Hand-over note, after the visit to the facade contractor

The customer cleans office facades of up to 25 m. Today two people hang on ropes for this, and he wants them off the wall. He needs a rope-hung facade and window cleaning robot that one operator runs from the ground. We expect to build 20 a year. It is a middle-priced professional machine: cost matters, but not ahead of safety.

**The site**
- The roof has one lashing eye near each end and a third for a lifeline. Nothing else may stand up there.
- Between the outer eyes, the robot must reach every place where no rope leans more than 50° from upright.
- The glass is crossed by frames, and nothing may be fixed to it.
- On the ground there is a 400 V, 16 A, five-pole IEC 60309 supply and water at 4 bar in a 13 mm hose.
- Detergent comes in 5 litre cans, which the robot takes along.

**What it must do**
- Clean a strip at least 0.9 m wide, with the cleaning head bearing on the glass with 40 N or more.
- Climb at 10 m/min or faster.
- Use no more than 5 litres of water a minute, and bring the used water down in a hose, not over the panes below.

**Limits**
- At most 1.4 m wide, and 1.4 m out from the glass with the power connector plugged in.
- At most 50 kg with a full can, so that two people can lift it.
- Outdoor use, IP44.

**Safety**
- The suspension ropes must break at no less than eight times their working load.
- It must stay where it is when the power fails.
- A separate 11 mm lifeline must catch it if a suspension rope fails.
- Fingers must be kept from moving parts to ISO 13857.

**Design reasoning**

**What hangs on the ropes**

1. **Each hoist is sized for 700 N.** The pieces add up to about 39 kg with the can a third full, not counting the cables and hoses on board. Filling the can adds 3.3 kg and a wet brush 1 kg: 43.3 kg, or 425 N. I estimate the hanging cord, hoses and wires at 4.4 N/m, so 110 N at 25 m. Brush drag at full torque adds 4 N m / 0.07 m = 57 N. The sum is 592 N. A rating of 600 N would leave 8 N for the cables and hoses on board, which is too little; 700 N leaves 108 N. With ropes leaning a and b, one carries W × sin b / sin(a + b). Up to 60° that never exceeds W, but straight below an eye it equals W. Each hoist must therefore lift everything alone.

2. **Two wires, with the hoists on board.** One rope gives no sideways travel, and winches on the roof are ruled out. Drums lose on width: 25 m on a 100 mm drum is 77 turns, or 232 mm, and two make 464 mm against a 320 mm frame. So each wire runs through a driven sheave and its tail hangs to the ground.

3. **3 mm wire, 7 x 19, grade 1960.** It breaks at 6.4 kN, 9.1 times 700 N. A 2.5 mm wire of the same kind would break at about 4.4 kN, 6.3 times, which is too little.

**Staying on the glass without holding it**

4. **Two fans press the head on.** Suction feet lose their seal at every frame, and weight on an upright rope presses nothing. One fan of equal disc area would need a 467 mm propeller in the middle, where the hoists are. Two 330 mm propellers of opposite hand stand 878 mm apart. I estimate 24 N each between the grilles, 48 N together. Front slots of 10.5 mm would be 7% more open and give about 26 N each, but fingers could reach the blades through them. Each asks about 0.7 N m at 9,000 rpm, from a motor rated 0.8 N m.

5. **The cabinet balances the head.** The head stands out toward the wall and the electrics hang on the other side. The centre of mass still lies about 29 mm wallward of the wires and 199 mm below the point where they leave. With the fans off the robot hangs atan(29/199) = 8° head down.

**A hoist that must not let go**

6. **Drive.** 700 N on a 50 mm radius is 35 N m. A 1.27 N m servo motor on an 80:1 worm gives that even at 35% efficiency. At 3,000 rpm the wire runs 3,000/80 × π × 0.1 = 11.8 m/min. A spring-applied brake holds when power fails.

7. **Grip.** The wire wraps 250° in a 22° V-groove of hardened 420 steel before a roller presses its slack end in. Two 100 N springs on a 62 mm arm act on a roller arm of 36 mm: 2 × 100 × 62/36 = 344 N. I estimate 1,700 N of wet grip at a friction of 0.1, and half that with one spring broken. At 0.07 it would be about 630 N, less than the rated 700 N: the grip must be measured on wet wire, and stronger springs fitted if it falls short.

8. **Reeving.** Half a turn of a cam lifts the roller. A screw locks the shut handle and a sensor watches it; neither hoist is enabled until both handles are shut.

9. **Wire guides.** A pulley and a swinging arm follow each wire from 0 to 60°. At 60° the pulley carries 2 × 700 × sin 30° = 700 N. A tie joins the two housings, which the wires pull apart.

**Frame and lifeline**

10. **Welded 20 mm box section, 6063-T6.** The rope grab slips at 2 kN and sits on a solid 12 x 30 bar under the top rails. The more heavily loaded rail takes 1,093 N, 101 mm from its post and 228 mm from its brace: 1,093 × 101 × 228/329 = 76,500 N mm. With a 3 mm wall that gives about 105 MPa at its bolt hole; 1.5 mm would give about 163 MPa, too near the yield of 170 MPa. The weld at the post, where heat leaves about 65 MPa, takes most if the joint at the brace turns freely: 1,093 × 101 × 228 × (329 + 228)/(2 × 329²) = 64,800 N mm, or 64 MPa, which is only just enough. The cross member under the head has a 3 mm wall too. The other members have 1.5 mm walls, with welded sleeves where bolts cross the thin tube.

**A head that stays level and keeps its water**

11. **Pitch is set by hand,** from 5° down to 15° up, and clamped. The head with its water, about 9.5 kg at 0.2 m, asks 19 N m; I estimate that the clamp holds 80 N m.

12. **Tilt is driven,** 15° each way, because the robot rolls on its wires. A 400 N actuator on a 38 mm arm gives 15 N m; the brush motor's offset asks 0.95 kg × 9.81 × 0.47 m = 4.4 N m. A 100 N push on the end cap puts 100 × 586/38 = 1,540 N into the actuator, which holds 2 kN.

13. **Brush.** It is 1,032 mm long and 140 mm across. Friction at 48 N and a coefficient of 0.4 asks 1.3 N m; the gear motor gives 4 N m through a 1:1 belt.

14. **Water.** Thirteen nozzles take 0.3 l/min each at 3 bar, 3.9 l/min in all. At 25 m the height takes 2.5 of the supply's 4 bar, so a pump on board raises the pressure again. Near the ground the supply's pressure is 2.5 bar higher, and the nozzles alone would let through 3.9 × √(5.5/3) = 5.3 l/min. A regulator set to 3 bar therefore sits in each branch of the manifold, in one body with the check valve. The hood's floor ends in a turned-up dam, and one drain leads to a hose. I left out a lip against the glass below the brush, which would also catch the film that runs down, because it would have to cross every frame; the check below shows that it is needed after all.

**Power and lines**

15. **400 V comes up and 48 V works on board.** A thin cord then suffices: 3,300 W / (√3 × 400 V) = 4.8 A. The stop button and the radio drop two contactors, which cut every motor, pump and valve. Seventeen leads leave through a split frame that closes round fitted plugs. Cables and hoses are tied every 150 mm, and the cord is wound round a skid so that its connector carries no weight.

**Making twenty a year**
- No piece pays for a mould or press tool at this number.
- Frame, skids, spars: sawn or bent aluminium tube; frame and landing gear are welded, then coated.
- Plates, grilles, cabinet, hood: laser-cut 5052 sheet, folded where needed. Grille bars are as wide as the sheet is thick, or wider.
- Sheaves, shafts, housings: turned; the sheaves, pinch rollers and fairlead rollers are hardened.
- Sheave covers, camera housings, end caps: printed in ASA, each on its closed face.
- Bought: motors, reducers, actuator, pumps, propellers, brush, bearings, rope grab, electrics.

**Order of assembly**
1. Weld and coat the frame and landing gear; bolt on the hoist plate, then the plate with the valve and dosing pump.
2. Fit the hoists, covers, cams, wire guides and rope grab.
3. Fit the water pump, then the spars and the fans built on the bench.
4. Fill the cabinet on the bench and bolt it on; add the power supply, the door and the cameras.
5. Stand the posts; hang the finished head.
6. Lay cables and hoses, reeve the wires, and test the brakes near the ground.

**Service:** for a new brush, take off the left cap and three screws and draw out the left bearing housing. Slide the brush 15 mm to the left and lift it out. The belt stays on.

**Check against the brief**
- Strip of 0.9 m: met, 1,032 mm.
- 40 N on the glass: to be tested; estimate 48 N, before the lip takes its share. The wind limit must be found in the same test.
- 25 m height: to be tested. The estimated weights give 592 N at the worst place, 108 N under the rated 700 N. The cables and hoses on board, a thicker supply hose and the parts that this list adds must fit into that; for short peaks the hoist gives 50 N m, or 1,000 N. Whether 700 N is enough, the weighing must show. Lean of 50°: met along the facade, 60°. But the wires run 0.68 m off the glass, and eyes in line with it would pull the robot in with about 592 × 0.68/2 = 200 N at 2 m below them. The reach near the roof isn't shown until the buyer says how far out the eyes stand.
- 10 m/min: met, 11.8 m/min.
- Water use: met, 13 × 0.3 = 3.9 l/min, near the ground too, as the regulators keep the nozzles at 3 bar.
- Used water in a hose: **missed** in part. The gutter catches what the brush throws back, but nothing seals on the glass below it, so a film still runs down the panes. With the head pitched up 10° the gutter holds its water from 3° left end down to 5° right end down; pitched fully down, only from 1.5° to 3.5°. Beyond that the spray shuts off, but what is left can spill. A soft lip that folds over the frames must lead the film into the gutter, with a drain near each end; what the lip takes from the brush's 48 N, and what it lets past beside the frames, has to be tested.
- Width: met, 1,248 mm. Depth: met, 1,113 mm to the door and about 1,205 mm with the connector.
- 50 kg: to be weighed. I estimate about 42 kg with a full can, before cables, hoses and the parts that this list adds. That is above my 34 kg budget.
- Rope factor of eight: met in the plain wire, 9.1 at 700 N. A pressed ferrule at its end keeps about 90%, so 8.2; the weighed load may then not pass 720 N.
- Holding without power: brakes fitted, to be tested with the wet grip. They have no hand release, so a dead robot must be lowered from the roof. Each wire therefore hangs from its eye by a lowering device with 25 m of line, both as strong as the wire, so that nobody takes the weight by hand. The two devices are delivered with the robot.
- Lifeline: to be drop-tested.
- ISO 13857: **missed.** The rear guards comply, with 5.7 mm slots 13.5 mm from the blades. So do the front grilles' slots: 7.9 mm wide at 36.5 mm from the blades, where 20 mm is enough, and 5.7 mm wide near the motors' bells, which turn 10.5 mm behind the front, where 10 mm is enough. For slots of 10.5 mm the standard would ask 100 mm. The thrust must be tested with them. But the 11 mm hole in the middle of each front grille leaves the end of the motor's shaft open, 1 mm behind the front; a sheet disc under the motor's four screws must cover it. The brush and the wire nips are open too, so nobody may handle the robot while it runs. The wire nips need fixed covers, and the brush a switch that stops it off the glass. Still to be worked out are covers that clear the swinging arms and levers and leave the cam handles within reach, and how the switch feels the glass.
- Supply and can: met. Hose: met up to 22 mm outside, the most its clip takes. The next smaller clip ends at 16 mm, and most 13 mm hose is thicker. The drain's 13 mm hose still has that smaller clip, and needs the 12 to 22 mm size too.
- Only the three roof eyes used, nothing fixed to the glass: met.
- One operator on the ground: radio and cameras are fitted, to be tested.
- IP44: to be tested. The fan motors, actuator, pumps and valve are listed without a rating; each must be bought to IP44 or shielded.
- Cost: not costed.

The model below doesn't have the lowering devices with their lines, the soft lip with its drains, the larger drain clip, the discs over the fan motors' shafts, the covers for the wire nips or the brush's switch yet. All of them must be settled before it is released.

design.py (build123d, millimetres) builds the pieces and their assembly, and ends with product, the parts list, where each made piece names the folder of its shop programs. Its other words: bodies: what moves as one, the first standing still; joins: how the copies of a body hold; joints: a tree, each at 0 in the pose drawn; stops: copies that meet at the end of a range; loops: pins that close a linkage; couples: gears, screws, belts and cables; followers: pushed along until they touch; springs: their two ends; cables: drawn only; order: each copy with the way it comes from, and how far; show: about six seconds of the product at work; stands: false if it is held, hung or bolted down; mounted: what a wall, door or bench holds; carries: the load of its use; yearly: how many are made in a year; spec: the ratings, loads, sizes and flows of such a product; drives: what moves each axis; tools: tool points with their payload. Part 1 of 6:

FILE: design.py
"""Rope-hung facade cleaning robot: two wire hoists, two thrust fans and a tilting brush head."""

import math
from functools import cache

from build123d import *


# Heights are from the line through the fan centres, depths from the front of the fan plates; +y faces the wall.
HANG = 713  # the fan centres above the ground
SIDES = (-1, 1)  # left, right
X, Y, Z = Vector(1, 0, 0), Vector(0, 1, 0), Vector(0, 0, 1)
LOW = (Align.CENTER, Align.CENTER, Align.MIN)
CLEAR = {3: 3.4, 4: 4.5, 5: 5.5, 6: 6.6, 8: 9}  # clearance holes
PITCH = {3: 0.5, 4: 0.7, 5: 0.8, 6: 1, 8: 1.25, 12: 1.75}
RIVET_HOLE, CLINCH_HOLE, VENT_HOLE, PILOT_HOLE = 4.2, 5.4, 4, 2.3
G18_D, G18_PITCH = 9.73, 0.907  # G1/8 pipe thread
SHAFT_PRESS, BOND_PLAY, PILOT_PLAY = 0.01, 0.02, 0.2  # on k5 journals; in bonded and sliding seats; of a spigot in a laser-cut hole
BEARINGS = {"6004": (20, 42, 12), "6900": (10, 22, 6), "6001": (12, 28, 8), "625": (5, 16, 5), "624": (4, 13, 5)}  # all stainless, with rubber seals on both sides

# Frame of welded box section
TUBE, TUBE_WALL, TOP_RAIL_WALL = 20, 1.5, 3
SLEEVE_D, SLEEVE_WALL = 10, 1.5  # welded in and dressed flush wherever a bolt crosses a thin tube
RAIL_X, TOP_Z, BOTTOM_Z = 150, 190, -220
POST_LENGTH, CROSS_LENGTH = TOP_Z - BOTTOM_Z - TUBE, 2 * RAIL_X - TUBE
POST_MID = (TOP_Z + BOTTOM_Z) / 2
POST_BOLTS, POST_SIDE_BOLTS = (-110, 0, 110), (-45, 45)
BRACE_Y, BRACE_ANGLE = 45, 35
TIE_Y, TIE_Z, TIE_EYES = -67, 232, (-90, -20, 20, 90)
GRAB_Y, GRAB_X, GRAB_BOLTS, ROPE_Y, GRAB_BAR = 90, 14, (-22, 22), 114, (12, 30)
GRAB_HOLE, GRAB_HOLES = 14, [s * x for s in SIDES for x in range(66, 133, 22)]  # they lighten the bar where it bends least
GRAB_Z = TOP_Z - (TUBE + GRAB_BAR[1]) / 2  # the bar bears up against both top rails; no weld softens it or them

# Landing gear
LEG_D, LEG_WALL, LEG_BEND, LEG_SPLAY = 22, 1.5, 66, 27
LEG_Y, LEG_BOLTS = (-60, 150), (-70, 70)
BOW_Z = BOTTOM_Z - TUBE / 2 - LEG_D / 2
SKID_X, SKID_Z, SKID_STRAIGHT, SKID_TURN, SKID_TIP = 238, -422, 580, 25, 42

# Cabinet
BOX_W, BOX_H, BOX_T, BOX_R = 436, 430, 1.2, 1.5
BOX_FRONT, BOX_BACK, BOX_Z, BOX_BEVEL, BOX_LIP = -337, -125, -15, 15, 16
BOX_RELIEF = 0.6  # beside the lips of roof and floor; their seams are welded tight all round, over these slits too, and dressed flush under the gasket
DOOR_W, DOOR_H, DOOR_T, DOOR_FACE, DOOR_EDGE, DOOR_BEVEL = 428, 422, 1, -380, -341, (25, 12)
GASKET_T, GASKET_W = 6, 13  # the door squeezes it by a third
HINGE_AT, HINGE_Z, HINGE_RIVETS = (-226, -338.5), (-140, 140), (-16.5, 17.5)
LATCH_AT, LATCH_Z, LATCH_RIVETS, KEEPER_Y, LATCH_OPEN = (228, -280), (-101, 101), (-316, -298), -351, 70
ROOF_Z, FLOOR_Z = BOX_Z + BOX_H / 2, BOX_Z - BOX_H / 2
STUB, STUB_AT, STUB_SCREWS, SONAR_D = (42, 58, 75), (195, -197), (-22, 22), 20
INLET_AT, INLET_SCREWS, INLET_DROP, PLUG_DROOP = (-176, -258), (-28, 28), 55, 14
INTAKE_AT, COOLER_AT = (40, -252), (0, 118)  # air comes in through the floor, and the fan blows it out high on the back wall: 16 K at 340 W
COOLER, COOLER_SCREWS, COOLER_HOLE, FILTER_T = (120, 25), 105, 115, 6
ANTENNA_AT = (135, -165)  # under the floor, where it sees the ground
STOP_AT = (-160, 100)  # on the left wall

# Electrics on the back wall: width, height, depth, and where each copy stands (x, z)
MODULES = {"Servo drive": ((66, 108, 28), [(-100, 112), (100, 112)]),
           "Converter": ((74, 74, 32), [(25, -103)]), "Brush driver": ((55, 74, 24), [(102, -103)]),
           "Fan controller": ((34, 80, 18), [(-181, -10), (181, -10)]), "Radio": ((34, 50, 16), [(181, -100)]), "Inertial sensor": ((34, 50, 16), [(-181, -100)])}
DIN_Z, DIN_LENGTH, DIN_SCREWS = -6, 270, (-128, 128)
DIN_GEAR = {"Breaker": ((53, 85, 68), [-94]), "Contactor": ((45, 85, 65), [-44, 2]), "Safety relay": ((22.5, 99, 110), [36.5]), "Logic converter": ((22.5, 90, 56), [60]),
            "Fuse block": ((50, 66, 45), [97])}
SUPPLY, SUPPLY_Y, SUPPLY_SCREWS = (109, 327, 56), -254, [(a, b) for a in (-35, 35) for b in (-110, 110)]
BOARD, BOARD_AT, BOARD_LIFT = (110, 76, 1.6), (-77, -103), 8
BOARD_HOLES = [(a * (BOARD[0] / 2 - 5), b * (BOARD[1] / 2 - 5)) for a in SIDES for b in SIDES]
BOARD_PLUGS = {"actuator": (-36, -31), "pump": (-15, -31), "doser": (-1, -31), "valve": (13, -31), "cooling fan": (27, -31), "supply": (41, -31), "ground sensor": (49, 0),
               "logic": (49, 16), "bus": (-38, 32), "left camera": (-23, 32), "left guide": (-8, 32), "right guide": (7, 32), "right camera": (22, 32), "video": (37, 32)}
EARTH_AT, DOOR_EARTH_AT, MODULE_EAR = (-180, -168), (-170, -356), (12, 10, 3)
ENTRY, ENTRY_Z, ENTRY_PITCH, ENTRY_SCREWS = (270, 34, 8), -190, 14, [(a * 128, b * 9) for a in SIDES for b in SIDES]

# Top housings
POD, POD_WALL, POD_AT, POD_SCREWS, POD_PEG, POD_SWING = (86, 78, 86), 2, (176, -150, 287), 37, 22, 25
POD_BRACKET_T, POD_BRACKET_W, POD_BRACKET_SCREWS, POD_LID_T = 2.5, 46, (-26, 26), 2
CAMERA_SCREWS, LENS_D = (-17, 17), 22

# Fans
FAN_X, FAN_R, FAN_OPEN, FAN_INNER_EDGE, FAN_HUB = 439, 185, 170, 192, 25
FAN_T, GUARD_T, DUCT_T, DUCT_R, DUCT_DEPTH = 3, 2, 0.8, 184, 60
FAN_FLANGE, FAN_RELIEF = (55, 16), (3, 8)  # the straight edges are folded back from so far inside the centre, so deep; the notch at each fold's end
FAN_SPOKES, FAN_RINGS, FAN_FINE, RIM_SCREW_R, FAN_MOTOR_PCD = 8, 13, (2, 5.7), 178, 25  # the two slots next to the motor's bell are 5.7 wide, the others 7.9 (ISO 13857)
GUARD_RINGS, GUARD_STAYS, GUARD_RIM_SLOT = 18, 6, (5.7, 4)  # slots of 5.7, 13.5 from the blades (ISO 13857); stays from the sixth ring outward; the rim's slots end 4 degrees from each screw
FAN_MOTOR_H, PROP_R, PROP_HUB, PROP_ANGLES = 36, 165, 10, (40, 130)
PROP_PITCH, PROP_ROOT_ANGLE = 203, 30  # a coarse pitch, to blow through both grilles
SPAR_D, SPAR_WALL, SPAR_Z, SPAR_LENGTH, SPAR_LIFT = 25, 1, 150, 590, 16
SADDLE_T, SADDLE_SCREWS, SADDLE_LUG, SADDLE_SLIT, EAR_SADDLES, FAN_SADDLES = 10, 22.5, 20, (9, 11), (209, 230), (266, 287)

# Hoists
PLATE_T, PLATE_H, PLATE_EAR, PLATE_TAB, GROMMET_AT = 4, 178, 243, (85, 222), (222, 104)
PLATE_FRONT, EAR_WINDOWS = FAN_T - PLATE_T, [(180, 132, 32, 60), (129, 145, 38, 34), (168, -150, 56, 24)]
WIRE_D = 3  # galvanised wire rope 7 x 19, grade 1960, EN 12385-4
WIRE_Y, SHEAVE_X, SHEAVE_Z = 52, 75, 5  # the centre of mass lies just wallward of the wires, against the couple of fans and wall
SHEAVE_R, SHEAVE_OUT, SHEAVE_W, SHEAVE_HUB, GROOVE_ANGLE, GROOVE_ROOT = 50, 54, 8, (32, 12), 22, 1.6
SHEAVE_HOLES, SHEAVE_HOLE_D, SHEAVE_HOLE_R, SHEAVE_RECESS, RECESS_CORNER = 6, 24, 29.5, (42.5, 4), 0.5  # the recess between hub and rim: radius, depth
HOUSING_FLANGE, HOUSING_D, HOUSING_LENGTH, HOUSING_BORE, HOUSING_SPIGOT = (88, 5), 47, 31.5, 39, PLATE_T + 3
REDUCER_W, REDUCER_D, REDUCER_PCD, WORM_CENTRES, WORM_RATIO, REDUCER_BORE, MOTOR_DROP, MOTOR_PCD = 70, 92, 75, 40, 80, 18, 66, 70
REDUCER_Y = PLATE_FRONT - REDUCER_W / 2
KEY, KEY_SEAT, KEYWAY, KEYS = 6, 3.5, 2.8, ((WIRE_Y - 6.5, 16), (REDUCER_Y, 32))  # middle and length of each key
PILLAR_D, PINCH_ANGLE, ROLLER_R, ROLLER_RIM = 18, 70, 15, 2.5
LEVER_T, LEVER_GAP, LEVER_R, LEVER_ARMS, LEVER_PIN = 5, 7.4, 8, (36, 62), 20  # two cheeks with 0.6 of end play on the pin; the roller lies between them, in the wire's plane
PILLAR = WIRE_Y - LEVER_PIN / 2 - FAN_T
CAM_R, CAM_THROW, CAM_FLAT, CAM_ARM, CAM_LENGTH, CAM_BORE, CAM_PIN = 11, 3, 0.3, 30, 35.7, 8.1, (9, 4, 12)  # the pin: place, diameter, length
CAM_HANDLE = (80, 14, 4)  # half a turn with 40 N lifts the roller 4 off the wire, and the lever rests on the cam's flat
# A screw in the shut handle reaches into the lock plate, so that only a key frees it, and a sensor sees the handle there. Places are inward and up from the cam's axle
LOCK_AT, LOCK_SENSOR_AT, LOCK_POSTS, LOCK_EDGE = (62, 0), (42, 0), ((24, 10.5), (70, 14)), 8
LOCK_T, LOCK_PILLAR, LOCK_LENGTH, LOCK_TURNS, CAM_NOSE, CAM_OPEN = 4, 70, 8, 5, (26, 8), 180  # the first post's screw head stops the handle when shut, and its nose when open
ANCHOR_AT, ANCHOR_D, SPRING_D, SPRING_WIRE, SPRING_HOOK, SPRING_PIN, SPRING_WASHER = (50, 127), 12, 14, 2.5, 19, 8, (5.3, 15, 1.2)
SPRING_OFF = LEVER_GAP + LEVER_T  # a spring on each side of the lever
SPRING_COILS, SPRING_FREE = 26, 105
COVER_R, COVER_WALL, COVER_LID, COVER_GRIP, COVER_ARC, COVER_SCREW_R, COVER_FOOT, COVER_FEET = 55.2, 3, 10, 55, (170, 415), 63, 11, (245, 345)
TAIL_EXIT, TAIL_FUNNEL, TAIL_SOCKET, TAIL_CORNER = 78, (8, 16), (32, 41), 58  # where the wire leaves the sheave, and places along its tangent
TAIL_D, TAIL_WALL, TAIL_BEND, TAIL_X, TAIL_Y, TAIL_CLAMP_Z = 6, 1, 25, 6.5, 100, 30
TAIL_PILLAR = (18, TAIL_Y - TAIL_D / 2 - FAN_T)
GUIDE_HOLES, GUIDE_HOLE_D, GUIDE_HOLE_R = 8, 10, 19.5  # in the pulley's web
GUIDE_X, GUIDE_Z, GUIDE_R, GUIDE_W, GUIDE_SCREW_R, GUIDE_LENGTH, GUIDE_SPIGOT = 55, 195, 30, 10, 19.5, 41, 26
ARM_T, ARM_LIFT, ARM_KEEPER, ARM_SPAN, WIRE_LEAN, TOP_LEAN = 3, 20, GUIDE_R + 4, (3, 24), 18, 62
FAIRLEAD_AT, FAIRLEAD_R, FAIRLEAD_OUT, FAIRLEAD_SPACER, FAIRLEAD_HOLE = (34, 10.8), 10.5, 10.3, 1.5, 4.2  # two grooved rollers close round the wire with 0.3 of play
GUIDE_TIE_Y, GUIDE_TIE_T, KEEPER_AT, KEEPER_LENGTH, TOP_SENSOR_AT, TOP_SENSOR_LENGTH = 38, 3, (GUIDE_X - 37.5, GUIDE_Z - 5), 18, (41, -15), 45
SLACK_Z, SLACK_SCREWS, SLACK_FOOT, SLACK_GLAND, SLACK_TRAVEL = 98, (-20, 20), 4, 14, 4

# Plumbing
SIDE_PLATE_T, PUMP_PLATE_T, VALVE_AT, DOSER_AT = 2, 3, (-56, 32), (-56, -58)
PUMP_AT, PUMP_TURN, PUMP_BOLTS, PUMP_SCREWS = (182, -238), 27, (15, 50), [(-105, -26), (-84, 0), (-62, -26)]
SUPPLY_HOSE, PUMP_INLET, COUPLING_WAY, COUPLING_ENDS = 13, (55, 45), (0.5, -0.3, -0.8), (-24, 18)  # the inlet's length and angle; the coupling hangs beside the right rear leg
CAN, CAN_AT, CAN_TURN, CAN_LEAN = (165, 120, 238), (-112, LEG_Y[0], -425), -25, 8

# Head. Its own frame: origin in the middle of the hood's back, +y to the wall
HEAD_Y, HEAD_Z, HEAD_PITCH, HEAD_TILT, TILT_RANGE = 440, 355, 10, 1.5, 15
HEAD_POST_D, HEAD_POST_X, HEAD_POST_TOP, ROD_D, ROD_LENGTH = 20, 40, 14, 12, 146
ROD_AT, KNUCKLE_W, KNUCKLE_EYE = (-97, 24), 28, 12
PITCH_RANGE, CLAMP_R, CLAMP_D, CLAMP_BORE, POST_TAPS = (-15, 5), 33, 18, 8.5, (20, 36)  # the clamp holds 80 N m, the head asks 19
PIVOT_Z, PIVOT_D, PIVOT_FLANGE, PIVOT_PCD, KNUCKLE_FACES = -30, 16, (48, 8), 36, (-114, -12)
ACTUATOR_Y, ACTUATOR_Z, TRUNNION_X = -32, 8, -119
STRAP_T, STRAP_W, STRAP_BASE, STRAP_LEG, STRAP_FOOT, STRAP_SCREWS = 2.5, 22, 76, 27.5, 47, (29, 40)  # its legs widen toward four screws
HOOD_T, HOOD_R, HOOD_END, HOOD_BACK, HOOD_BEVEL, HOOD_FLARE, HOOD_SKIRT = 1, 2, 552, 56, 44, 10, 114
GUTTER, DAM, NOSE = 76, (54, 60), (158, 26)  # length and turn of the floor's edge, which holds the water and rides over a transom
BACK_PLATE, BACK_PLATE_T, BACK_LIP, BACK_FOLD, BACK_SCREWS = (456, -47), 3, (34, 15), 22, [(x, z) for x in (206, 220) for z in (-24, 24)]
RIB_X, RIB_T, RIB_RIVETS, RIB_TAB = 193, 1.2, [(x, along) for x in (203, 219) for along in (43, 61)], 34
END_X, END_T, END_TAB, CAP_LENGTH, CAP_WALL, CAP_SCREWS = 538, 2, 20, 48, 1.6, [(100, -85), (100, 85), (14, 0)]
LIP_T, LIP_FROM, LIP_TO, LIP_TAPER, STRIP_AT, STRIP_W, STRIP_T = 1.5, 78, 140, 490, 86, 14, 1
LIP_RIVETS = sorted({s * x for s in SIDES for x in (0, 150, 243, 398, LIP_TAPER)})
BRUSH_Y, BRUSH_R, BRUSH_END, BRUSH_SCREW_R = 125, 70, 516, 24
# To change the brush, the left cap and housing come off, with bearing and stub; the brush slides 15 to the left and lifts out
STUB_LEAD, PULLEY_SEAT_R = 2, 5.99  # the stubs' taper, which leads them through the seal and into the hub
STUB_REACH, STUB_PIN, FLOAT = 14, (5, 26, 8), 1.5  # into the brush's hub; the cross pin's diameter, length and depth; the core's room to grow at each end
BRUSH_SEAL, BRUSH_SPIGOT, BRUSH_SHOULDER = (16, 24, 5), (30, 6), 1
BELT_CENTRES, BELT_ANGLE, BELT_PITCH, PULLEY_TEETH, PULLEY_X, BRUSH_MOTOR_PCD = 100, 28, 5, 36, 581, 42  # 4 N m pull 140 N, half of what the belt may carry
BAR, BAR_WALL, BAR_CAP_T, BAR_END, BAR_AT, NOZZLE_COUNT, NOZZLE_PITCH = 20, 5, 5, 505, 31, 13, 80  # each jet is 117 wide at the bristles
NOZZLES = [(k - (NOZZLE_COUNT - 1) / 2) * NOZZLE_PITCH for k in range(NOZZLE_COUNT)]
CLIP_XS, CLIP_W, CLIP_T, CLIP_SCREWS, CLIP_FOOT, CLIP_DRAW = (-215, -110, 110, 215), 14, 1, 18.5, 25, 0.3  # the screws draw each clip's feet up to the hood
BANJO_X, BANJO_SLOT, MANIFOLD_LIFT, PIPE, STEM = 272, (46, 24), 20, (15, 1.5), (10, 1)
BANJO_SEAL = (10.37, 15.88, 2.03)  # bonded seal G1/8, one on each face of the banjo
PIPES, STEM_SPAN = ((14, 86), (136, 184)), (214, 260)
SOAP_AT, SOAP_SCREWS, GLAND_AT = (0, 20), (-40, 40), (22, 31)
# The drain takes all 3.9 l/min under 8 mm of water. At this pitch the dam gives that from 3 degrees left end down to 5 right end down, and only there does the controller spray
DRAIN_AT, DRAIN_D, DRAIN_MOUTH, DRAIN_BORE, DRAIN_TAIL, DRAIN_HOSE = (168, 58), 24, 20, 12, (13, 38), 16

SHEAVE_BACK = WIRE_Y + SHEAVE_W / 2
SHEAVE_FRONT = SHEAVE_BACK - SHEAVE_W - SHEAVE_HUB[1]
BRUSH_MOTOR_AT = (BRUSH_Y - BELT_CENTRES * math.cos(math.radians(BELT_ANGLE)), -BELT_CENTRES * math.sin(math.radians(BELT_ANGLE)))


def polar(r, angle):
    return r * math.cos(math.radians(angle)), r * math.sin(math.radians(angle))


def ring_of(r, count, start=0):
    return [polar(r, start + k * 360 / count) for k in range(count)]


def put(at, z=Z, x=None):
    """A place whose z axis points along z."""
    z = Vector(z)
    return Location(Plane(origin=at, x_dir=x if x is not None else (Y if abs(z.normalized().X) > 0.9 else X - z * (z.X / z.dot(z))), z_dir=z))


def beside(points, t):
    """The corners of the line that runs t to the left of an open line."""
    ways = [(Vector(b) - Vector(a)).normalized() for a, b in zip(points, points[1:])]
    lefts = [Vector(-w.Y, w.X) for w in (ways[0], *ways, ways[-1])]
    return [tuple(Vector(p) + (a + b) * (t / (1 + a.dot(b))))[:2] for p, a, b in zip(points, lefts, lefts[1:])]


def strip(points, t, r):
    """The section of a bent sheet: one face runs through points, the metal lies to its left, inside radius r."""
    other = beside(points, t)
    with BuildSketch() as section:
        Polygon(*points, *other[::-1], align=None)
        for k in range(1, len(points) - 1):
            left = (Vector(points[k]) - Vector(points[k - 1])).cross(Vector(points[k + 1]) - Vector(points[k])).Z > 0
            for corner, radius in ((points[k], r + t * left), (other[k], r + t * (not left))):
                fillet(section.vertices().sort_by_distance((*corner, 0))[0], radius)
    return section.face()


def half_section(profile):
    """A turned piece's half section from (radius, z) corners."""
    with BuildSketch(Plane.XZ) as section:
        Polygon(*profile, align=None)
    return section.sketch.face()


def block(x0, x1, y0, y1, z0, z1, mode=Mode.ADD):
    """Adds or cuts a box between its faces."""
    add(Solid.make_box(abs(x1 - x0), abs(y1 - y0), abs(z1 - z0), Plane((min(x0, x1), min(y0, y1), min(z0, z1)))), mode=mode)


def peg(d, length, *places):
    """Round bodies that start at each place and run along its z."""
    return [Solid.make_cylinder(d / 2, length, Plane(p)) for p in places]


def bore(d, length, *places):
    add(peg(d, length, *places), mode=Mode.SUBTRACT)


def drill(d, depth, *places):
    """Blind holes that end in a drill's point."""
    tool = Solid.revolve(half_section([(0, 0), (d / 2, 0), (d / 2, depth), (0, depth + 0.3 * d)]), 360, Axis.Z)
    add([tool.moved(p) for p in places], mode=Mode.SUBTRACT)


def tap(d, depth, *places):
    """Blind tapped holes: the thread, and three pitches of core hole under it."""
    bore(d, depth, *places)
    drill(round(d - PITCH[d], 1), depth + 3 * PITCH[d], *places)


def wedge(r, start, end):
    """The corners of a fan that takes in a circle of radius r between two angles."""
    return [(0, 0), *[polar(2 * r, start + k * (end - start) / 4) for k in range(5)]]


def other_hand(piece):
    with BuildPart() as twin:
        mirror(piece, Plane.XY)
    return twin.part


# ---------------------------------------------------------------- frame and landing gear

def box_tube(length, wall, flat_holes=(), upright_holes=()):
    """Box section along x about its middle; holes as (place, diameter), along y and along z."""
    with BuildPart() as tube:
        with BuildSketch(Plane.YZ):
            Rectangle(TUBE, TUBE)
            Rectangle(TUBE - 2 * wall, TUBE - 2 * wall, mode=Mode.SUBTRACT)
        extrude(amount=length / 2, both=True)
        for x, d in flat_holes:
            bore(d, TUBE, put((x, -TUBE / 2, 0), Y))
        for x, d in upright_holes:
            bore(d, TUBE, put((x, 0, -TUBE / 2)))
    return tube.part


TOP_RAIL = HEAD_Y + TUBE / 2 - BOX_BACK
# length, wall, holes along y, holes along z
MEMBERS = {
    "Top rail": (TOP_RAIL, TOP_RAIL_WALL, [], [(GRAB_Y - BOX_BACK - TOP_RAIL / 2, CLEAR[6])]),
    "Bottom rail": (LEG_Y[1] + TUBE / 2 - BOX_BACK, TUBE_WALL, [], []),
    "Post": (POST_LENGTH, TUBE_WALL, [(s, SLEEVE_D) for s in POST_BOLTS], [(s, SLEEVE_D) for s in POST_SIDE_BOLTS]),
    "Leg cross": (CROSS_LENGTH, TUBE_WALL, [(s, SLEEVE_D) for s in PUMP_BOLTS], [(s, SLEEVE_D) for s in LEG_BOLTS]),
    "Tie cross": (CROSS_LENGTH, TUBE_WALL, [], [(s, SLEEVE_D) for s in TIE_EYES]),
    "Head cross": (CROSS_LENGTH, TOP_RAIL_WALL, [], [(s * HEAD_POST_X, CLEAR[8]) for s in SIDES]),
}
BRACE_LENGTH = POST_LENGTH / math.cos(math.radians(BRACE_ANGLE))


def make_top_rail():
    return box_tube(*MEMBERS["Top rail"])


def make_bottom_rail():
    return box_tube(*MEMBERS["Bottom rail"])


def make_post():
    return box_tube(*MEMBERS["Post"])


def make_leg_cross():
    return box_tube(*MEMBERS["Leg cross"])


def make_tie_cross():
    return box_tube(*MEMBERS["Tie cross"])


def make_grab_cross():
    thick, high = GRAB_BAR
    with BuildPart() as bar:  # the rope grab slips at 2 kN; this bar yields at 6
        Box(2 * RAIL_X + TUBE, thick, high)
        bore(CLEAR[8], thick, *[put((GRAB_X + x, -thick / 2, 0), Y) for x in GRAB_BOLTS])
        bore(GRAB_HOLE, thick, *[put((x, -thick / 2, 0), Y) for x in GRAB_HOLES])
        bore(CLEAR[6], high, *[put((s * RAIL_X, 0, -high / 2)) for s in SIDES])
    return bar.part


def make_head_cross():
    return box_tube(*MEMBERS["Head cross"])


def make_brace():
    with BuildPart() as brace:
        add(box_tube(BRACE_LENGTH + 2 * TUBE, TUBE_WALL, [], [(0, VENT_HOLE)]))
        for s in SIDES:  # parallel mitres
            split(bisect_by=Plane((s * BRACE_LENGTH / 2, 0, 0), z_dir=polar(s, -BRACE_ANGLE)), keep=Keep.BOTTOM)
    return brace.part


def bent_tube(straight, turn, tip):
    """A leg tube along x: a straight middle, and at each end a bend toward +y and a straight tip."""
    with BuildPart() as tube:
        with BuildLine() as path:
            Line((-straight / 2, 0), (straight / 2, 0))
            for s in SIDES:
                bend = JernArc((s * straight / 2, 0), (s, 0), LEG_BEND, s * turn)
                PolarLine(bend @ 1, tip, direction=bend % 1)
        with BuildSketch(Plane(path.wire() @ 0, z_dir=path.wire() % 0)):
            Circle(LEG_D / 2)
            Circle(LEG_D / 2 - LEG_WALL, mode=Mode.SUBTRACT)
        sweep(path=path.wire())
    return tube.part


BOW_TURN = 90 - LEG_SPLAY
BOW_TIP = (BOW_Z - SKID_Z - LEG_BEND + polar(LEG_BEND, BOW_TURN)[0]) / math.sin(math.radians(BOW_TURN))
BOW_STRAIGHT = 2 * (SKID_X - polar(BOW_TIP, BOW_TURN)[0] - polar(LEG_BEND, BOW_TURN)[1])
BOW_SHORT = 4  # each end stops short of the skid's axis, so that its cope has no feather edge


def make_leg_bow():
    with BuildPart() as bow:
        add(bent_tube(BOW_STRAIGHT, BOW_TURN, BOW_TIP - BOW_SHORT))
        bore(LEG_D, 2 * LEG_D, *[put((s * SKID_X, BOW_Z - SKID_Z, -LEG_D)) for s in SIDES])  # copes
        bore(SLEEVE_D, 2 * LEG_D, *[put((x, -LEG_D, 0), Y) for x in LEG_BOLTS])
    return bow.part


def make_skid():
    return bent_tube(SKID_STRAIGHT, SKID_TURN, SKID_TIP)


# ---------------------------------------------------------------- hoists and wire guides

ROLLER_AT = Vector(SHEAVE_X, SHEAVE_Z) + Vector(polar(SHEAVE_R + WIRE_D / 2 + ROLLER_R, PINCH_ANGLE))
LEVER_OUT, LEVER_UP = Vector(polar(1, PINCH_ANGLE + 90)), Vector(polar(1, PINCH_ANGLE))
LEVER_AT = ROLLER_AT - LEVER_OUT * LEVER_ARMS[0]
LEVER_TAIL = LEVER_AT + LEVER_UP * LEVER_ARMS[1]
LEVER_REST = 4.5  # degrees that the lever goes on to the shut cam when no wire is in, so that the roller follows a worn wire down a worn groove
CAM_OFF = LEVER_R + CAM_R - CAM_THROW + CAM_ARM * math.radians(LEVER_REST)
CAM_AT = LEVER_AT + LEVER_UP * CAM_ARM + LEVER_OUT * CAM_OFF
LEVER_LIFT = math.ceil(math.degrees(math.asin((LEVER_R + CAM_R + CAM_THROW) / math.hypot(CAM_OFF, CAM_ARM)) - math.atan2(CAM_OFF, CAM_ARM)))
PILLARS = [(s * x, z) for x, z in (tuple(LEVER_AT)[:2], tuple(CAM_AT)[:2], ANCHOR_AT) for s in SIDES]
LOCK_SCREW, LOCK_SENSOR, *LOCK_FEET = [(CAM_AT.X - inward, CAM_AT.Y + high) for inward, high in (LOCK_AT, LOCK_SENSOR_AT, *LOCK_POSTS)]
LOCK_PILLARS = [(s * x, z) for s in SIDES for x, z in LOCK_FEET]
COVER_SCREWS = [polar(COVER_SCREW_R, a) for a in COVER_FEET]
HOUSING_SCREWS, HOLDING_SCREWS, GUIDE_SCREWS = ring_of(REDUCER_PCD / 2, 4, 45), ring_of(REDUCER_PCD / 2, 2, 90), ring_of(GUIDE_SCREW_R, 3, 90)
PLATE_TAPS = [(s * x, z) for s in SIDES for x, z in (*[(SHEAVE_X + a, SHEAVE_Z + b) for a, b in COVER_SCREWS + HOLDING_SCREWS], KEEPER_AT, *[(GUIDE_X - GUIDE_R, SLACK_Z + b) for b in SLACK_SCREWS])]
SPRING_LENGTH = (LEVER_TAIL - Vector(ANCHOR_AT)).length + SPRING_PIN + 2 * SPRING_WIRE  # the hooks go round the far sides of the pins
TOP_SENSOR = Vector(GUIDE_X, GUIDE_Z) + Vector(polar(*TOP_SENSOR_AT))


def saddle_screws(xs):
    return [(s * x, up * SPAR_Z + a * SADDLE_SCREWS) for s in SIDES for x in xs for up in SIDES for a in SIDES]


def make_hoist_plate():
    edge, (tab, top) = RAIL_X + TUBE / 2, PLATE_TAB
    half = [(PLATE_EAR, -PLATE_H), (PLATE_EAR, -122), (edge, -122 + 16), (edge, 86), (PLATE_EAR, 86), (PLATE_EAR, PLATE_H), (tab, PLATE_H), (tab, top)]
    with BuildPart() as plate:
        with BuildSketch(Plane.XZ.offset(-PLATE_FRONT)) as face:
            Polygon(*half, *[(-x, z) for x, z in half[::-1]], align=None)
            fillet(face.vertices().group_by(Axis.Y)[-1], 24)
            fillet(face.vertices().filter_by(lambda v: v.Y < PLATE_H + 1), 4)
            with Locations((0, -114)):  # window for the motors' air
                RectangleRounded(256, 96, 16, mode=Mode.SUBTRACT)
                RectangleRounded(52, 120, 20, align=(Align.CENTER, Align.MIN), mode=Mode.SUBTRACT)
            for s in SIDES:
                for x, z, w, h in EAR_WINDOWS:
                    with Locations((s * x, z)):
                        RectangleRounded(w, h, 8, mode=Mode.SUBTRACT)
                with Locations((s * SHEAVE_X, SHEAVE_Z)):
                    Circle((HOUSING_D + PILOT_PLAY) / 2, mode=Mode.SUBTRACT)
                    with Locations(*HOUSING_SCREWS):
                        Circle(CLEAR[6] / 2, mode=Mode.SUBTRACT)
                with Locations(Pos(s * GUIDE_X, GUIDE_Z) * Rot(0, 0, 180)):
                    Circle((GUIDE_SPIGOT + PILOT_PLAY) / 2, mode=Mode.SUBTRACT)
                    with Locations(*GUIDE_SCREWS):
                        Circle(CLEAR[4] / 2, mode=Mode.SUBTRACT)
                with Locations(*[(s * x, z) for x, z in (GROMMET_AT, LOCK_SENSOR)]):
                    Circle(8, mode=Mode.SUBTRACT)
                with Locations((s * (GUIDE_X - GUIDE_R), SLACK_Z)):
                    Circle((SLACK_GLAND + PILOT_PLAY) / 2, mode=Mode.SUBTRACT)
            for d, spots in ((CLEAR[6], [*PILLARS, (0, TAIL_CLAMP_Z)] + [(s * RAIL_X, POST_MID + z) for s in SIDES for z in POST_BOLTS]), (CLEAR[5], saddle_screws(EAR_SADDLES)),
                             (CLEAR[4], LOCK_PILLARS), (4, PLATE_TAPS)):
                with Locations(*spots):
                    Circle(d / 2, mode=Mode.SUBTRACT)
        extrude(amount=-PLATE_T)
    return plate.part


# Outer profiles as (radius, z); z is the depth behind the fan plates' front
SHAFT_TAP, SHAFT_COLLAR, SHAFT_R = 14, SHEAVE_FRONT - 2, 10 + SHAFT_PRESS / 2
SHAFT_PROFILE = [(8.5, PLATE_FRONT - REDUCER_W + 0.5), (8.99, PLATE_FRONT - REDUCER_W + 1), (8.99, PLATE_FRONT), (9.5, PLATE_FRONT), (SHAFT_R, PLATE_FRONT + 0.5), (SHAFT_R, SHAFT_COLLAR),
                 (12.5, SHAFT_COLLAR), (12.5, SHEAVE_FRONT), (9.99, SHEAVE_FRONT), (9.99, SHEAVE_BACK - 1), (9.5, SHEAVE_BACK - 0.5)]


def make_sheave_shaft():
    front, back = SHAFT_PROFILE[0][1], SHAFT_PROFILE[-1][1]
    with BuildPart() as shaft:
        revolve(half_section([(0, front), *SHAFT_PROFILE, (0, back)]))
        tap(6, SHAFT_TAP, put((0, 0, front)), put((0, 0, back), -Z))
        for (z, length), r in zip(KEYS, (10, REDUCER_BORE / 2)):  # DIN 6885 key seats
            with BuildSketch(Plane((r - KEY_SEAT, 0, z), x_dir=Z, z_dir=X)):
                SlotOverall(length, KEY)
            extrude(amount=KEY, mode=Mode.SUBTRACT)
    return shaft.part


def make_sheave_housing():
    (flange, thick), (_, ring, wide), out, inside, top = HOUSING_FLANGE, BEARINGS["6004"], (HOUSING_D - BOND_PLAY) / 2, HOUSING_BORE / 2, HOUSING_LENGTH
    seat = (ring + BOND_PLAY) / 2
    with BuildPart() as housing:  # its spigot goes through the plate into the reducer, in line with the 6004 bearing in its nose
        revolve(half_section([(inside, -HOUSING_SPIGOT), (out - 0.5, -HOUSING_SPIGOT), (out, 0.5 - HOUSING_SPIGOT), (out, 0), (flange / 2, 0), (flange / 2, thick), (out, thick), (out, top),
                              (seat + 0.5, top), (seat, top - 0.5), (seat, top - wide - 1), (inside, top - wide - 1)]))
        for d, spots in ((CLEAR[6], HOUSING_SCREWS), (CLEAR[4], HOLDING_SCREWS)):
            bore(d, thick, *[put((*p, 0)) for p in spots])
    return housing.part


def vee(pitch_r, out_r, angle, root):
    """Half width at the rim and radius at the root of a V-groove in which the wire lies on pitch_r."""
    slope, apex = math.tan(math.radians(angle / 2)), pitch_r - WIRE_D / 2 / math.sin(math.radians(angle / 2))
    return (out_r - apex) * slope, apex + root / 2 / slope


SHEAVE_VEE, GUIDE_VEE = vee(SHEAVE_R, SHEAVE_OUT, GROOVE_ANGLE, GROOVE_ROOT), vee(GUIDE_R, GUIDE_R + 3, 60, GROOVE_ROOT)
FAIRLEAD_VEE = vee(FAIRLEAD_R, FAIRLEAD_OUT, 60, GROOVE_ROOT)


def make_sheave():
    (mouth, root), mid, (hub, long) = SHEAVE_VEE, SHEAVE_W / 2, SHEAVE_HUB
    recess = [(hub / 2, 0), (hub / 2, SHEAVE_RECESS[1]), SHEAVE_RECESS, (SHEAVE_RECESS[0], 0)]
    with BuildPart() as sheave:
        revolve(half_section([(10.5, 0), *recess, (SHEAVE_OUT, 0), (SHEAVE_OUT, mid - mouth), (root, mid - GROOVE_ROOT / 2), (root, mid + GROOVE_ROOT / 2), (SHEAVE_OUT, mid + mouth),
                              (SHEAVE_OUT, SHEAVE_W), (hub / 2, SHEAVE_W), (hub / 2, SHEAVE_W + long), (10.5, SHEAVE_W + long), (10, SHEAVE_W + long - 0.5), (10, 0.5)]))
        fillet(sheave.edges().filter_by(GeomType.CIRCLE).filter_by_position(Axis.Z, SHEAVE_RECESS[1] - 0.1, SHEAVE_RECESS[1] + 0.1), RECESS_CORNER)
        bore(SHEAVE_HOLE_D, SHEAVE_W, *[put((*p, 0)) for p in ring_of(SHEAVE_HOLE_R, SHEAVE_HOLES, 30)])
        block(0, 10 + KEYWAY, -KEY / 2, KEY / 2, 0, SHEAVE_W + long, Mode.SUBTRACT)  # DIN 6885 keyway
    return sheave.part


ROLLER_HUB, ROLLER_LIP, LEVER_HOLE = 9.5, 0.8, 5.1


def make_pinch_roller():
    seat, half = (BEARINGS["625"][1] + BOND_PLAY) / 2, BEARINGS["625"][2] / 2
    with BuildPart() as roller:  # its rim reaches into the groove; seat for a 625 bearing
        revolve(half_section([(seat, -half), (ROLLER_HUB, -half), (ROLLER_HUB, -ROLLER_RIM / 2), (ROLLER_R, -ROLLER_RIM / 2), (ROLLER_R, ROLLER_RIM / 2), (ROLLER_HUB, ROLLER_RIM / 2),
                              (ROLLER_HUB, half + ROLLER_LIP), (seat - 1, half + ROLLER_LIP), (seat - 1, half), (seat, half)]))
    return roller.part


def make_pinch_lever():
    with BuildPart() as cheek:
        with BuildSketch() as face:
            SlotCenterPoint((LEVER_ARMS[0] / 2, 0), (0, 0), 2 * LEVER_R)
            SlotCenterPoint((0, LEVER_ARMS[1] / 2), (0, 0), 2 * LEVER_R)
            fillet(face.vertices().sort_by_distance((LEVER_R, LEVER_R, 0))[0], 3)
            Circle(LEVER_R + 2)
        extrude(amount=LEVER_T / 2, both=True)
        for d, at in ((10, (0, 0)), (LEVER_HOLE, (LEVER_ARMS[0], 0)), (LEVER_HOLE, (0, LEVER_ARMS[1]))):  # bush, roller's screw, spring's screw
            bore(d, LEVER_T, put((*at, -LEVER_T / 2)))
    return cheek.part


def make_release_cam():
    at, pin, long = CAM_PIN
    with BuildPart() as cam:  # about the middle of its round; its lobe points along x
        Cylinder(CAM_R, CAM_LENGTH, align=LOW)
        block(CAM_R - CAM_FLAT, CAM_R, -CAM_R, CAM_R, 0, CAM_LENGTH, Mode.SUBTRACT)
        bore(CAM_BORE, CAM_LENGTH, put((-CAM_THROW, 0, 0)))
        bore(pin, long - CAM_HANDLE[2] + 0.5, put((at - CAM_THROW, 0, CAM_LENGTH), -Z))
        drill(pin - 0.2, long - CAM_HANDLE[2] + 1, put((at - CAM_THROW, 0, CAM_LENGTH), -Z))
    return cam.part


HANDLE_TURN = 90 - PINCH_ANGLE  # from the cam's lobe, so that the handle points inward when the cam is shut
STOP_HEAD = LOCK_POSTS[0][1] - CAM_HANDLE[1] / 2
NOSE_TURN = HANDLE_TURN - CAM_OPEN - math.degrees(math.atan2(*LOCK_POSTS[0][::-1]) + math.asin((CAM_NOSE[1] / 2 + STOP_HEAD) / math.hypot(*LOCK_POSTS[0])))


def make_cam_handle():
    long, wide, thick = CAM_HANDLE
    with BuildPart() as handle:
        with BuildSketch():
            SlotCenterPoint(polar(long / 2, HANDLE_TURN), (0, 0), wide)
            SlotCenterPoint(polar(CAM_NOSE[0] / 2, NOSE_TURN), (0, 0), CAM_NOSE[1])
            with Locations((CAM_THROW, 0)):
                Circle(CAM_R + 1)
        extrude(amount=thick / 2, both=True)
        for d, x in ((CAM_BORE + PILOT_PLAY, 0), CAM_PIN[1::-1]):
            bore(d, thick, put((x, 0, -thick / 2)))
        bore(5, thick, put((*polar(LOCK_AT[0], HANDLE_TURN), -thick / 2)))  # M5 for the lock screw
    return handle.part


def make_lock_plate():
    with BuildPart() as plate:  # about the cam's axle, x inward
        with BuildSketch():
            Polygon(LOCK_POSTS[0], LOCK_SENSOR_AT, LOCK_AT, LOCK_POSTS[1], align=None)
            offset(amount=LOCK_EDGE)
            for d, spots in ((CLEAR[5], [LOCK_AT]), (8, [LOCK_SENSOR_AT]), (CLEAR[4], LOCK_POSTS)):  # the sensor's thread is M8 x 1
                with Locations(*spots):
                    Circle(d / 2, mode=Mode.SUBTRACT)
        extrude(amount=LOCK_T / 2, both=True)
    return plate.part


def pillar(d, length):
    r = d / 2
    with BuildPart() as part:
        revolve(half_section([(0, 0), (r - 0.3, 0), (r, 0.3), (r, length - 0.3), (r - 0.3, length), (0, length)]))
        tap(6, SHAFT_TAP, Location(), put((0, 0, length), -Z))
    return part.part


def make_pillar():
    return pillar(PILLAR_D, PILLAR)


def make_tail_pillar():
    return pillar(*TAIL_PILLAR)


ANCHOR_GROOVES, ANCHOR_GROOVE = [WIRE_Y - FAN_T + e * SPRING_OFF for e in SIDES], SPRING_WIRE + 1.5
ANCHOR_FOOT, ANCHOR_LENGTH = SHAFT_TAP + 8, ANCHOR_GROOVES[1] + 5


def make_spring_anchor():
    foot, r, neck = PILLAR_D / 2, ANCHOR_D / 2, SPRING_PIN / 2
    grooves = [(radius, z + e * ANCHOR_GROOVE / 2) for z in ANCHOR_GROOVES for radius, e in ((r, -1), (neck, -1), (neck, 1), (r, 1))]
    with BuildPart() as anchor:  # a groove for each spring's hook
        revolve(half_section([(0, 0), (foot - 0.3, 0), (foot, 0.3), (foot, ANCHOR_FOOT), (r, ANCHOR_FOOT + foot - r), *grooves, (r, ANCHOR_LENGTH - 0.5), (r - 0.5, ANCHOR_LENGTH), (0, ANCHOR_LENGTH)]))
        tap(6, SHAFT_TAP, Location())
    return anchor.part


def make_pinch_spring():
    r, eye = (SPRING_D - SPRING_WIRE) / 2, SPRING_D / 2 - SPRING_WIRE
    with BuildPart() as spring:  # from the outside of one hook to the outside of the other
        with BuildLine(Plane.YZ) as hook:
            Line((r, SPRING_HOOK + 1), (r, SPRING_D / 2))
            CenterArc((0, SPRING_D / 2), r, 0, -200)
        with BuildSketch(Plane(hook.wire() @ 0, z_dir=hook.wire() % 0)):
            Circle(SPRING_WIRE / 2 - 0.01)
        sweep(path=hook.wire())
        mirror(about=Plane.XY.offset(SPRING_LENGTH / 2))
        add(sleeve(2 * eye, SPRING_D, SPRING_HOOK, SPRING_LENGTH - SPRING_HOOK))
    return spring.part


# Covers, tail guides and guide arms are drawn for the left side: x outward, y up, z from the wire's plane toward the wall
TAIL_RUN = put((*polar(SHEAVE_R, TAIL_EXIT), 0), (*polar(1, TAIL_EXIT + 90), 0), Z)
TAIL_CORNERS = [(TAIL_RUN * Pos(0, 0, along)).position for along in (TAIL_SOCKET[0], TAIL_CORNER)]
TAIL_CORNERS += [Vector(TAIL_X - SHEAVE_X, high, TAIL_Y - WIRE_Y) for high in (TAIL_CORNERS[1].Y, TAIL_CLAMP_Z - 12 - SHEAVE_Z)]


def make_left_tail_guide():
    with BuildPart() as guide:  # a hardened tube: it takes the slack wire in the sheave's plane, and leads it past the loaded run and down
        with BuildLine() as path:
            corners = TAIL_CORNERS
            ways = [(b - a).normalized() for a, b in zip(corners, corners[1:])]
            here = corners[0]
            for corner, a, b in zip(corners[1:], ways, ways[1:]):
                cut = TAIL_BEND * math.tan(math.radians(a.get_angle(b) / 2))
                Line(here, corner - a * cut)
                here = TangentArc(corner - a * cut, corner + b * cut, tangent=a) @ 1
            Line(here, corners[-1])
        with BuildSketch(Plane(corners[0], z_dir=ways[0])):
            Circle(TAIL_D / 2)
            Circle(TAIL_D / 2 - TAIL_WALL, mode=Mode.SUBTRACT)
        sweep(path=path.wire())
    return guide.part


def make_right_tail_guide():
    return other_hand(make_left_tail_guide())


def make_left_sheave_cover():
    out, top, foot, (start, mouth), (seat, end) = COVER_R + COVER_WALL, COVER_LID + 2, FAN_T - WIRE_Y, TAIL_FUNNEL, TAIL_SOCKET
    nose = mouth / 2 + 2
    with BuildPart() as cover:  # its rim leads the wire's end round the groove to the roller, and its funnel on into the tail guide
        with BuildSketch(Plane.XY.offset(top)):
            Circle(out)
            Polygon(*wedge(out, *COVER_ARC), align=None, mode=Mode.INTERSECT)
            for angle in COVER_FEET:  # webs out to the feet
                Rectangle(COVER_SCREW_R, COVER_FOOT, rotation=angle, align=(Align.MIN, Align.CENTER))
        extrude(amount=-top - SHEAVE_W / 2 - 2)
        with BuildSketch(Plane(TAIL_RUN).offset(start)), Locations(((top - nose) / 2, 0)):
            Rectangle(top + nose, 2 * nose)
        extrude(amount=end - start)
        add(peg(2 * out, top - COVER_LID, put((0, 0, COVER_LID))) + peg(COVER_FOOT, top - foot, *[put((*p, foot)) for p in COVER_SCREWS]))
        bore(2 * COVER_R, COVER_LID + nose, put((0, 0, -nose)))
        funnel = [(0, start), (mouth / 2, start), (TAIL_D / 2 - TAIL_WALL, seat), (TAIL_D / 2 + 0.15, seat), (TAIL_D / 2 + 0.15, end), (0, end)]
        revolve(TAIL_RUN * half_section(funnel), Axis(TAIL_RUN), mode=Mode.SUBTRACT)
        throat = [(-mouth / 2 + 0.1, start), (mouth / 2 - 0.1, start), (TAIL_D / 2 - 0.6, seat - 2), (0.6 - TAIL_D / 2, seat - 2)]
        extrude(TAIL_RUN * half_section(throat), nose, dir=polar(-1, TAIL_EXIT), mode=Mode.SUBTRACT)  # open toward the sheave, with a blunt lip
        bore(CLEAR[4], top - foot, *[put((*p, foot)) for p in COVER_SCREWS])
        bore(7.6, top - foot, *[put((*p, foot + COVER_GRIP)) for p in COVER_SCREWS])
    return cover.part


def make_right_sheave_cover():
    return other_hand(make_left_sheave_cover())


GUIDE_FLANGE, GUIDE_BARREL, GUIDE_LIP, GUIDE_SEAT = (48, 6), 28, 19, BEARINGS["6900"][1] + BOND_PLAY


def make_guide_housing():
    seat, wide, (flange, thick), pilot, front = GUIDE_SEAT / 2, BEARINGS["6900"][2], GUIDE_FLANGE, GUIDE_SPIGOT / 2, PILOT_PLAY - PLATE_T
    with BuildPart() as housing:  # a 6900 bearing in each end; its spigot sits in the plate and takes the angle sensor's
        revolve(half_section([(seat + 0.4, front), (pilot - 0.4, front), (pilot, front + 0.4), (pilot, 0), (flange / 2, 0), (flange / 2, thick), (GUIDE_BARREL / 2, thick), (GUIDE_BARREL / 2, GUIDE_LENGTH - 0.4),
                              (GUIDE_BARREL / 2 - 0.4, GUIDE_LENGTH), (seat + 0.4, GUIDE_LENGTH), (seat, GUIDE_LENGTH - 0.4), (seat, GUIDE_LENGTH - wide), (GUIDE_LIP / 2, GUIDE_LENGTH - wide),
                              (GUIDE_LIP / 2, wide), (seat, wide), (seat, front + 0.4)]))
        bore(4, thick, *[put((*p, 0)) for p in GUIDE_SCREWS])
    return housing.part


def make_guide_tie():
    sensor, top, low = tuple(TOP_SENSOR)[:2], KEEPER_AT[1] + 6, GUIDE_Z - 20
    with BuildPart() as tie:  # joins the housings' noses, where the wires pull them apart
        with BuildSketch(Plane.XZ):
            with Locations((0, (top + low) / 2)):
                RectangleRounded(2 * sensor[0] + 18, top - low, 6)
            with Locations(*[(s * GUIDE_X, GUIDE_Z) for s in SIDES]):
                Circle(GUIDE_BARREL / 2 + 5)
            for d, (x, z) in ((GUIDE_BARREL + PILOT_PLAY, (GUIDE_X, GUIDE_Z)), (CLEAR[4], KEEPER_AT), (8.4, sensor)):
                with Locations((-x, z), (x, z)):
                    Circle(d / 2, mode=Mode.SUBTRACT)
        extrude(amount=-GUIDE_TIE_T)
    return tie.part


GUIDE_TAP, GUIDE_SHAFT_R = 11, 5 + SHAFT_PRESS / 2
GUIDE_SHAFT_END = FAN_T - 0.2  # proud of the front bearing, so that the magnet's screw seats on the shaft and leaves the balls free
GUIDE_SHAFT_PROFILE = [(4.6, GUIDE_SHAFT_END), (GUIDE_SHAFT_R, GUIDE_SHAFT_END + 0.4), (GUIDE_SHAFT_R, FAN_T + GUIDE_LENGTH), (6.5, FAN_T + GUIDE_LENGTH), (6.5, WIRE_Y - 3),
                       (GUIDE_SHAFT_R, WIRE_Y - 3), (GUIDE_SHAFT_R, WIRE_Y + 3), (4.95, WIRE_Y + 3.5), (4.95, WIRE_Y + ARM_LIFT - 0.6), (4.6, WIRE_Y + ARM_LIFT - 0.2)]

def make_guide_shaft():
    front, back = GUIDE_SHAFT_PROFILE[0][1], GUIDE_SHAFT_PROFILE[-1][1]
    with BuildPart() as shaft:
        revolve(half_section([(0, front), *GUIDE_SHAFT_PROFILE, (0, back)]))
        tap(5, GUIDE_TAP, put((0, 0, front)), put((0, 0, back), -Z))
    return shaft.part


def make_guide_pulley():
    (mouth, root), half, out, seat = GUIDE_VEE, GUIDE_W / 2, GUIDE_R + 3, GUIDE_SEAT / 2
    with BuildPart() as pulley:  # seat for a 6900 bearing
        revolve(half_section([(GUIDE_LIP / 2, -half), (out, -half), (out, -mouth), (root, -GROOVE_ROOT / 2), (root, GROOVE_ROOT / 2), (out, mouth), (out, half),
                              (seat + 0.4, half), (seat, half - 0.4), (seat, -3), (GUIDE_LIP / 2, -3)]))
        bore(GUIDE_HOLE_D, GUIDE_W, *[put((*p, -half)) for p in ring_of(GUIDE_HOLE_R, GUIDE_HOLES, 180 / GUIDE_HOLES)])
    return pulley.part


def make_left_guide_arm():
    (low, high), (along, apart), edge = ARM_SPAN, FAIRLEAD_AT, ARM_LIFT - ARM_T - 0.5
    root = 2 * ARM_T - ARM_KEEPER
    with BuildPart() as arm:  # y runs up the wire; the flange shuts the pulley's groove and carries the fairlead
        with BuildSketch(Plane.XY.offset(ARM_LIFT)):
            Circle(TOP_SENSOR_AT[0] + 6)  # the vane leaves the top sensor when the wire leans too far
            Polygon(*wedge(TOP_SENSOR_AT[0], TOP_SENSOR_AT[1] - 10, TOP_SENSOR_AT[1] + TOP_LEAN), align=None, mode=Mode.INTERSECT)
            Circle(12)
            Polygon((root, low), (-6, -10), (14, 12), (root + 6, high), (root, high), align=None)
            Circle(CLEAR[5] / 2, mode=Mode.SUBTRACT)
        extrude(amount=ARM_T)
        extrude(Plane.XZ.offset(-low) * strip([(-ARM_KEEPER, -edge), (-ARM_KEEPER, ARM_LIFT), (root, ARM_LIFT)], ARM_T, ARM_T), high - low, dir=Y)
        with BuildSketch(Plane.YZ.offset(-ARM_KEEPER)) as flange:
            with Locations((high, 0)):
                Rectangle(along + 6 - high, 2 * edge, align=(Align.MIN, Align.CENTER))
            fillet(flange.vertices().group_by(Axis.X)[-1], 5)
            with Locations((along, -apart), (along, apart)):
                Circle(FAIRLEAD_HOLE / 2, mode=Mode.SUBTRACT)
        extrude(amount=-ARM_T)
    return arm.part


def make_right_guide_arm():
    return other_hand(make_left_guide_arm())


def make_fairlead_roller():
    (mouth, root), (_, ring, wide), out = FAIRLEAD_VEE, BEARINGS["624"], FAIRLEAD_OUT
    seat, half = (ring + BOND_PLAY) / 2, wide / 2
    with BuildPart() as roller:  # a tyre on a 624 bearing
        revolve(half_section([(seat, -half), (out, -half), (out, -mouth), (root, -GROOVE_ROOT / 2), (root, GROOVE_ROOT / 2), (out, mouth), (out, half), (seat, half)]))
    return roller.part


# ---------------------------------------------------------------- fans

def make_spar():
    with BuildPart() as spar:
        with BuildSketch(Plane.YZ):
            Circle(SPAR_D / 2)
            Circle(SPAR_D / 2 - SPAR_WALL, mode=Mode.SUBTRACT)
        extrude(amount=SPAR_LENGTH / 2, both=True)
    return spar.part


def saddle_blank(hole):
    with BuildPart() as blank:
        with BuildSketch():
            Rectangle(2 * SADDLE_SCREWS + 11, SADDLE_LUG, align=(Align.CENTER, Align.MIN))
            with Locations((0, SPAR_LIFT)):
                Circle(SPAR_LIFT + 1)
            Rectangle(80, 20, align=(Align.CENTER, Align.MAX), mode=Mode.SUBTRACT)
            with Locations((0, SPAR_LIFT)):
                Circle(hole / 2, mode=Mode.SUBTRACT)
        extrude(amount=SADDLE_T / 2, both=True)
    return blank.part


def make_saddle():
    with BuildPart() as saddle:  # a slit collar; y is from the plate's back, and one screw crosses the slit
        add(saddle_blank(SPAR_D))
        block(0, 40, *SADDLE_SLIT, -SADDLE_T, SADDLE_T, Mode.SUBTRACT)
        for d, depth in ((5, SADDLE_LUG), (CLEAR[5], SADDLE_SLIT[1])):
            bore(d, depth, *[put((s * SADDLE_SCREWS, 0, 0), Y) for s in SIDES])
    return saddle.part


def grille(spoke, ring, rings, stays_from=None, fine=(0, 0)):
    """The openings between eight spokes and the rings; stays halve the outer ones. Fine is the number and width of narrower ones next to the hub."""
    count, narrow = fine
    start = FAN_HUB + count * (narrow + ring)
    pitch = (FAN_OPEN + ring - start) / (rings + 1 - count)
    inner = [FAN_HUB + k * (narrow + ring) for k in range(count)] + [start + k * pitch for k in range(rings + 2 - count)]
    with BuildSketch() as sector:
        for k in range(rings, -1, -1):
            Circle(inner[k + 1] - ring)
            Circle(inner[k], mode=Mode.SUBTRACT)
            if k == stays_from:
                Rectangle(2 * FAN_R, ring, rotation=180 / FAN_SPOKES, mode=Mode.SUBTRACT)
        tip = Vector(polar(spoke / 2 / math.sin(math.pi / FAN_SPOKES), 180 / FAN_SPOKES))
        Polygon(*[tuple(tip + Vector(p))[:2] for p in ((0, 0), (2 * FAN_R, 0), polar(2 * FAN_R, 360 / FAN_SPOKES))], align=None, mode=Mode.INTERSECT)
    return [face.moved(Rot(0, 0, k * 360 / FAN_SPOKES)) for k in range(FAN_SPOKES) for face in sector.faces()]


FAN_SADDLE_HOLES = [(x - FAN_X, z) for x, z in saddle_screws(FAN_SADDLES) if x > 0]
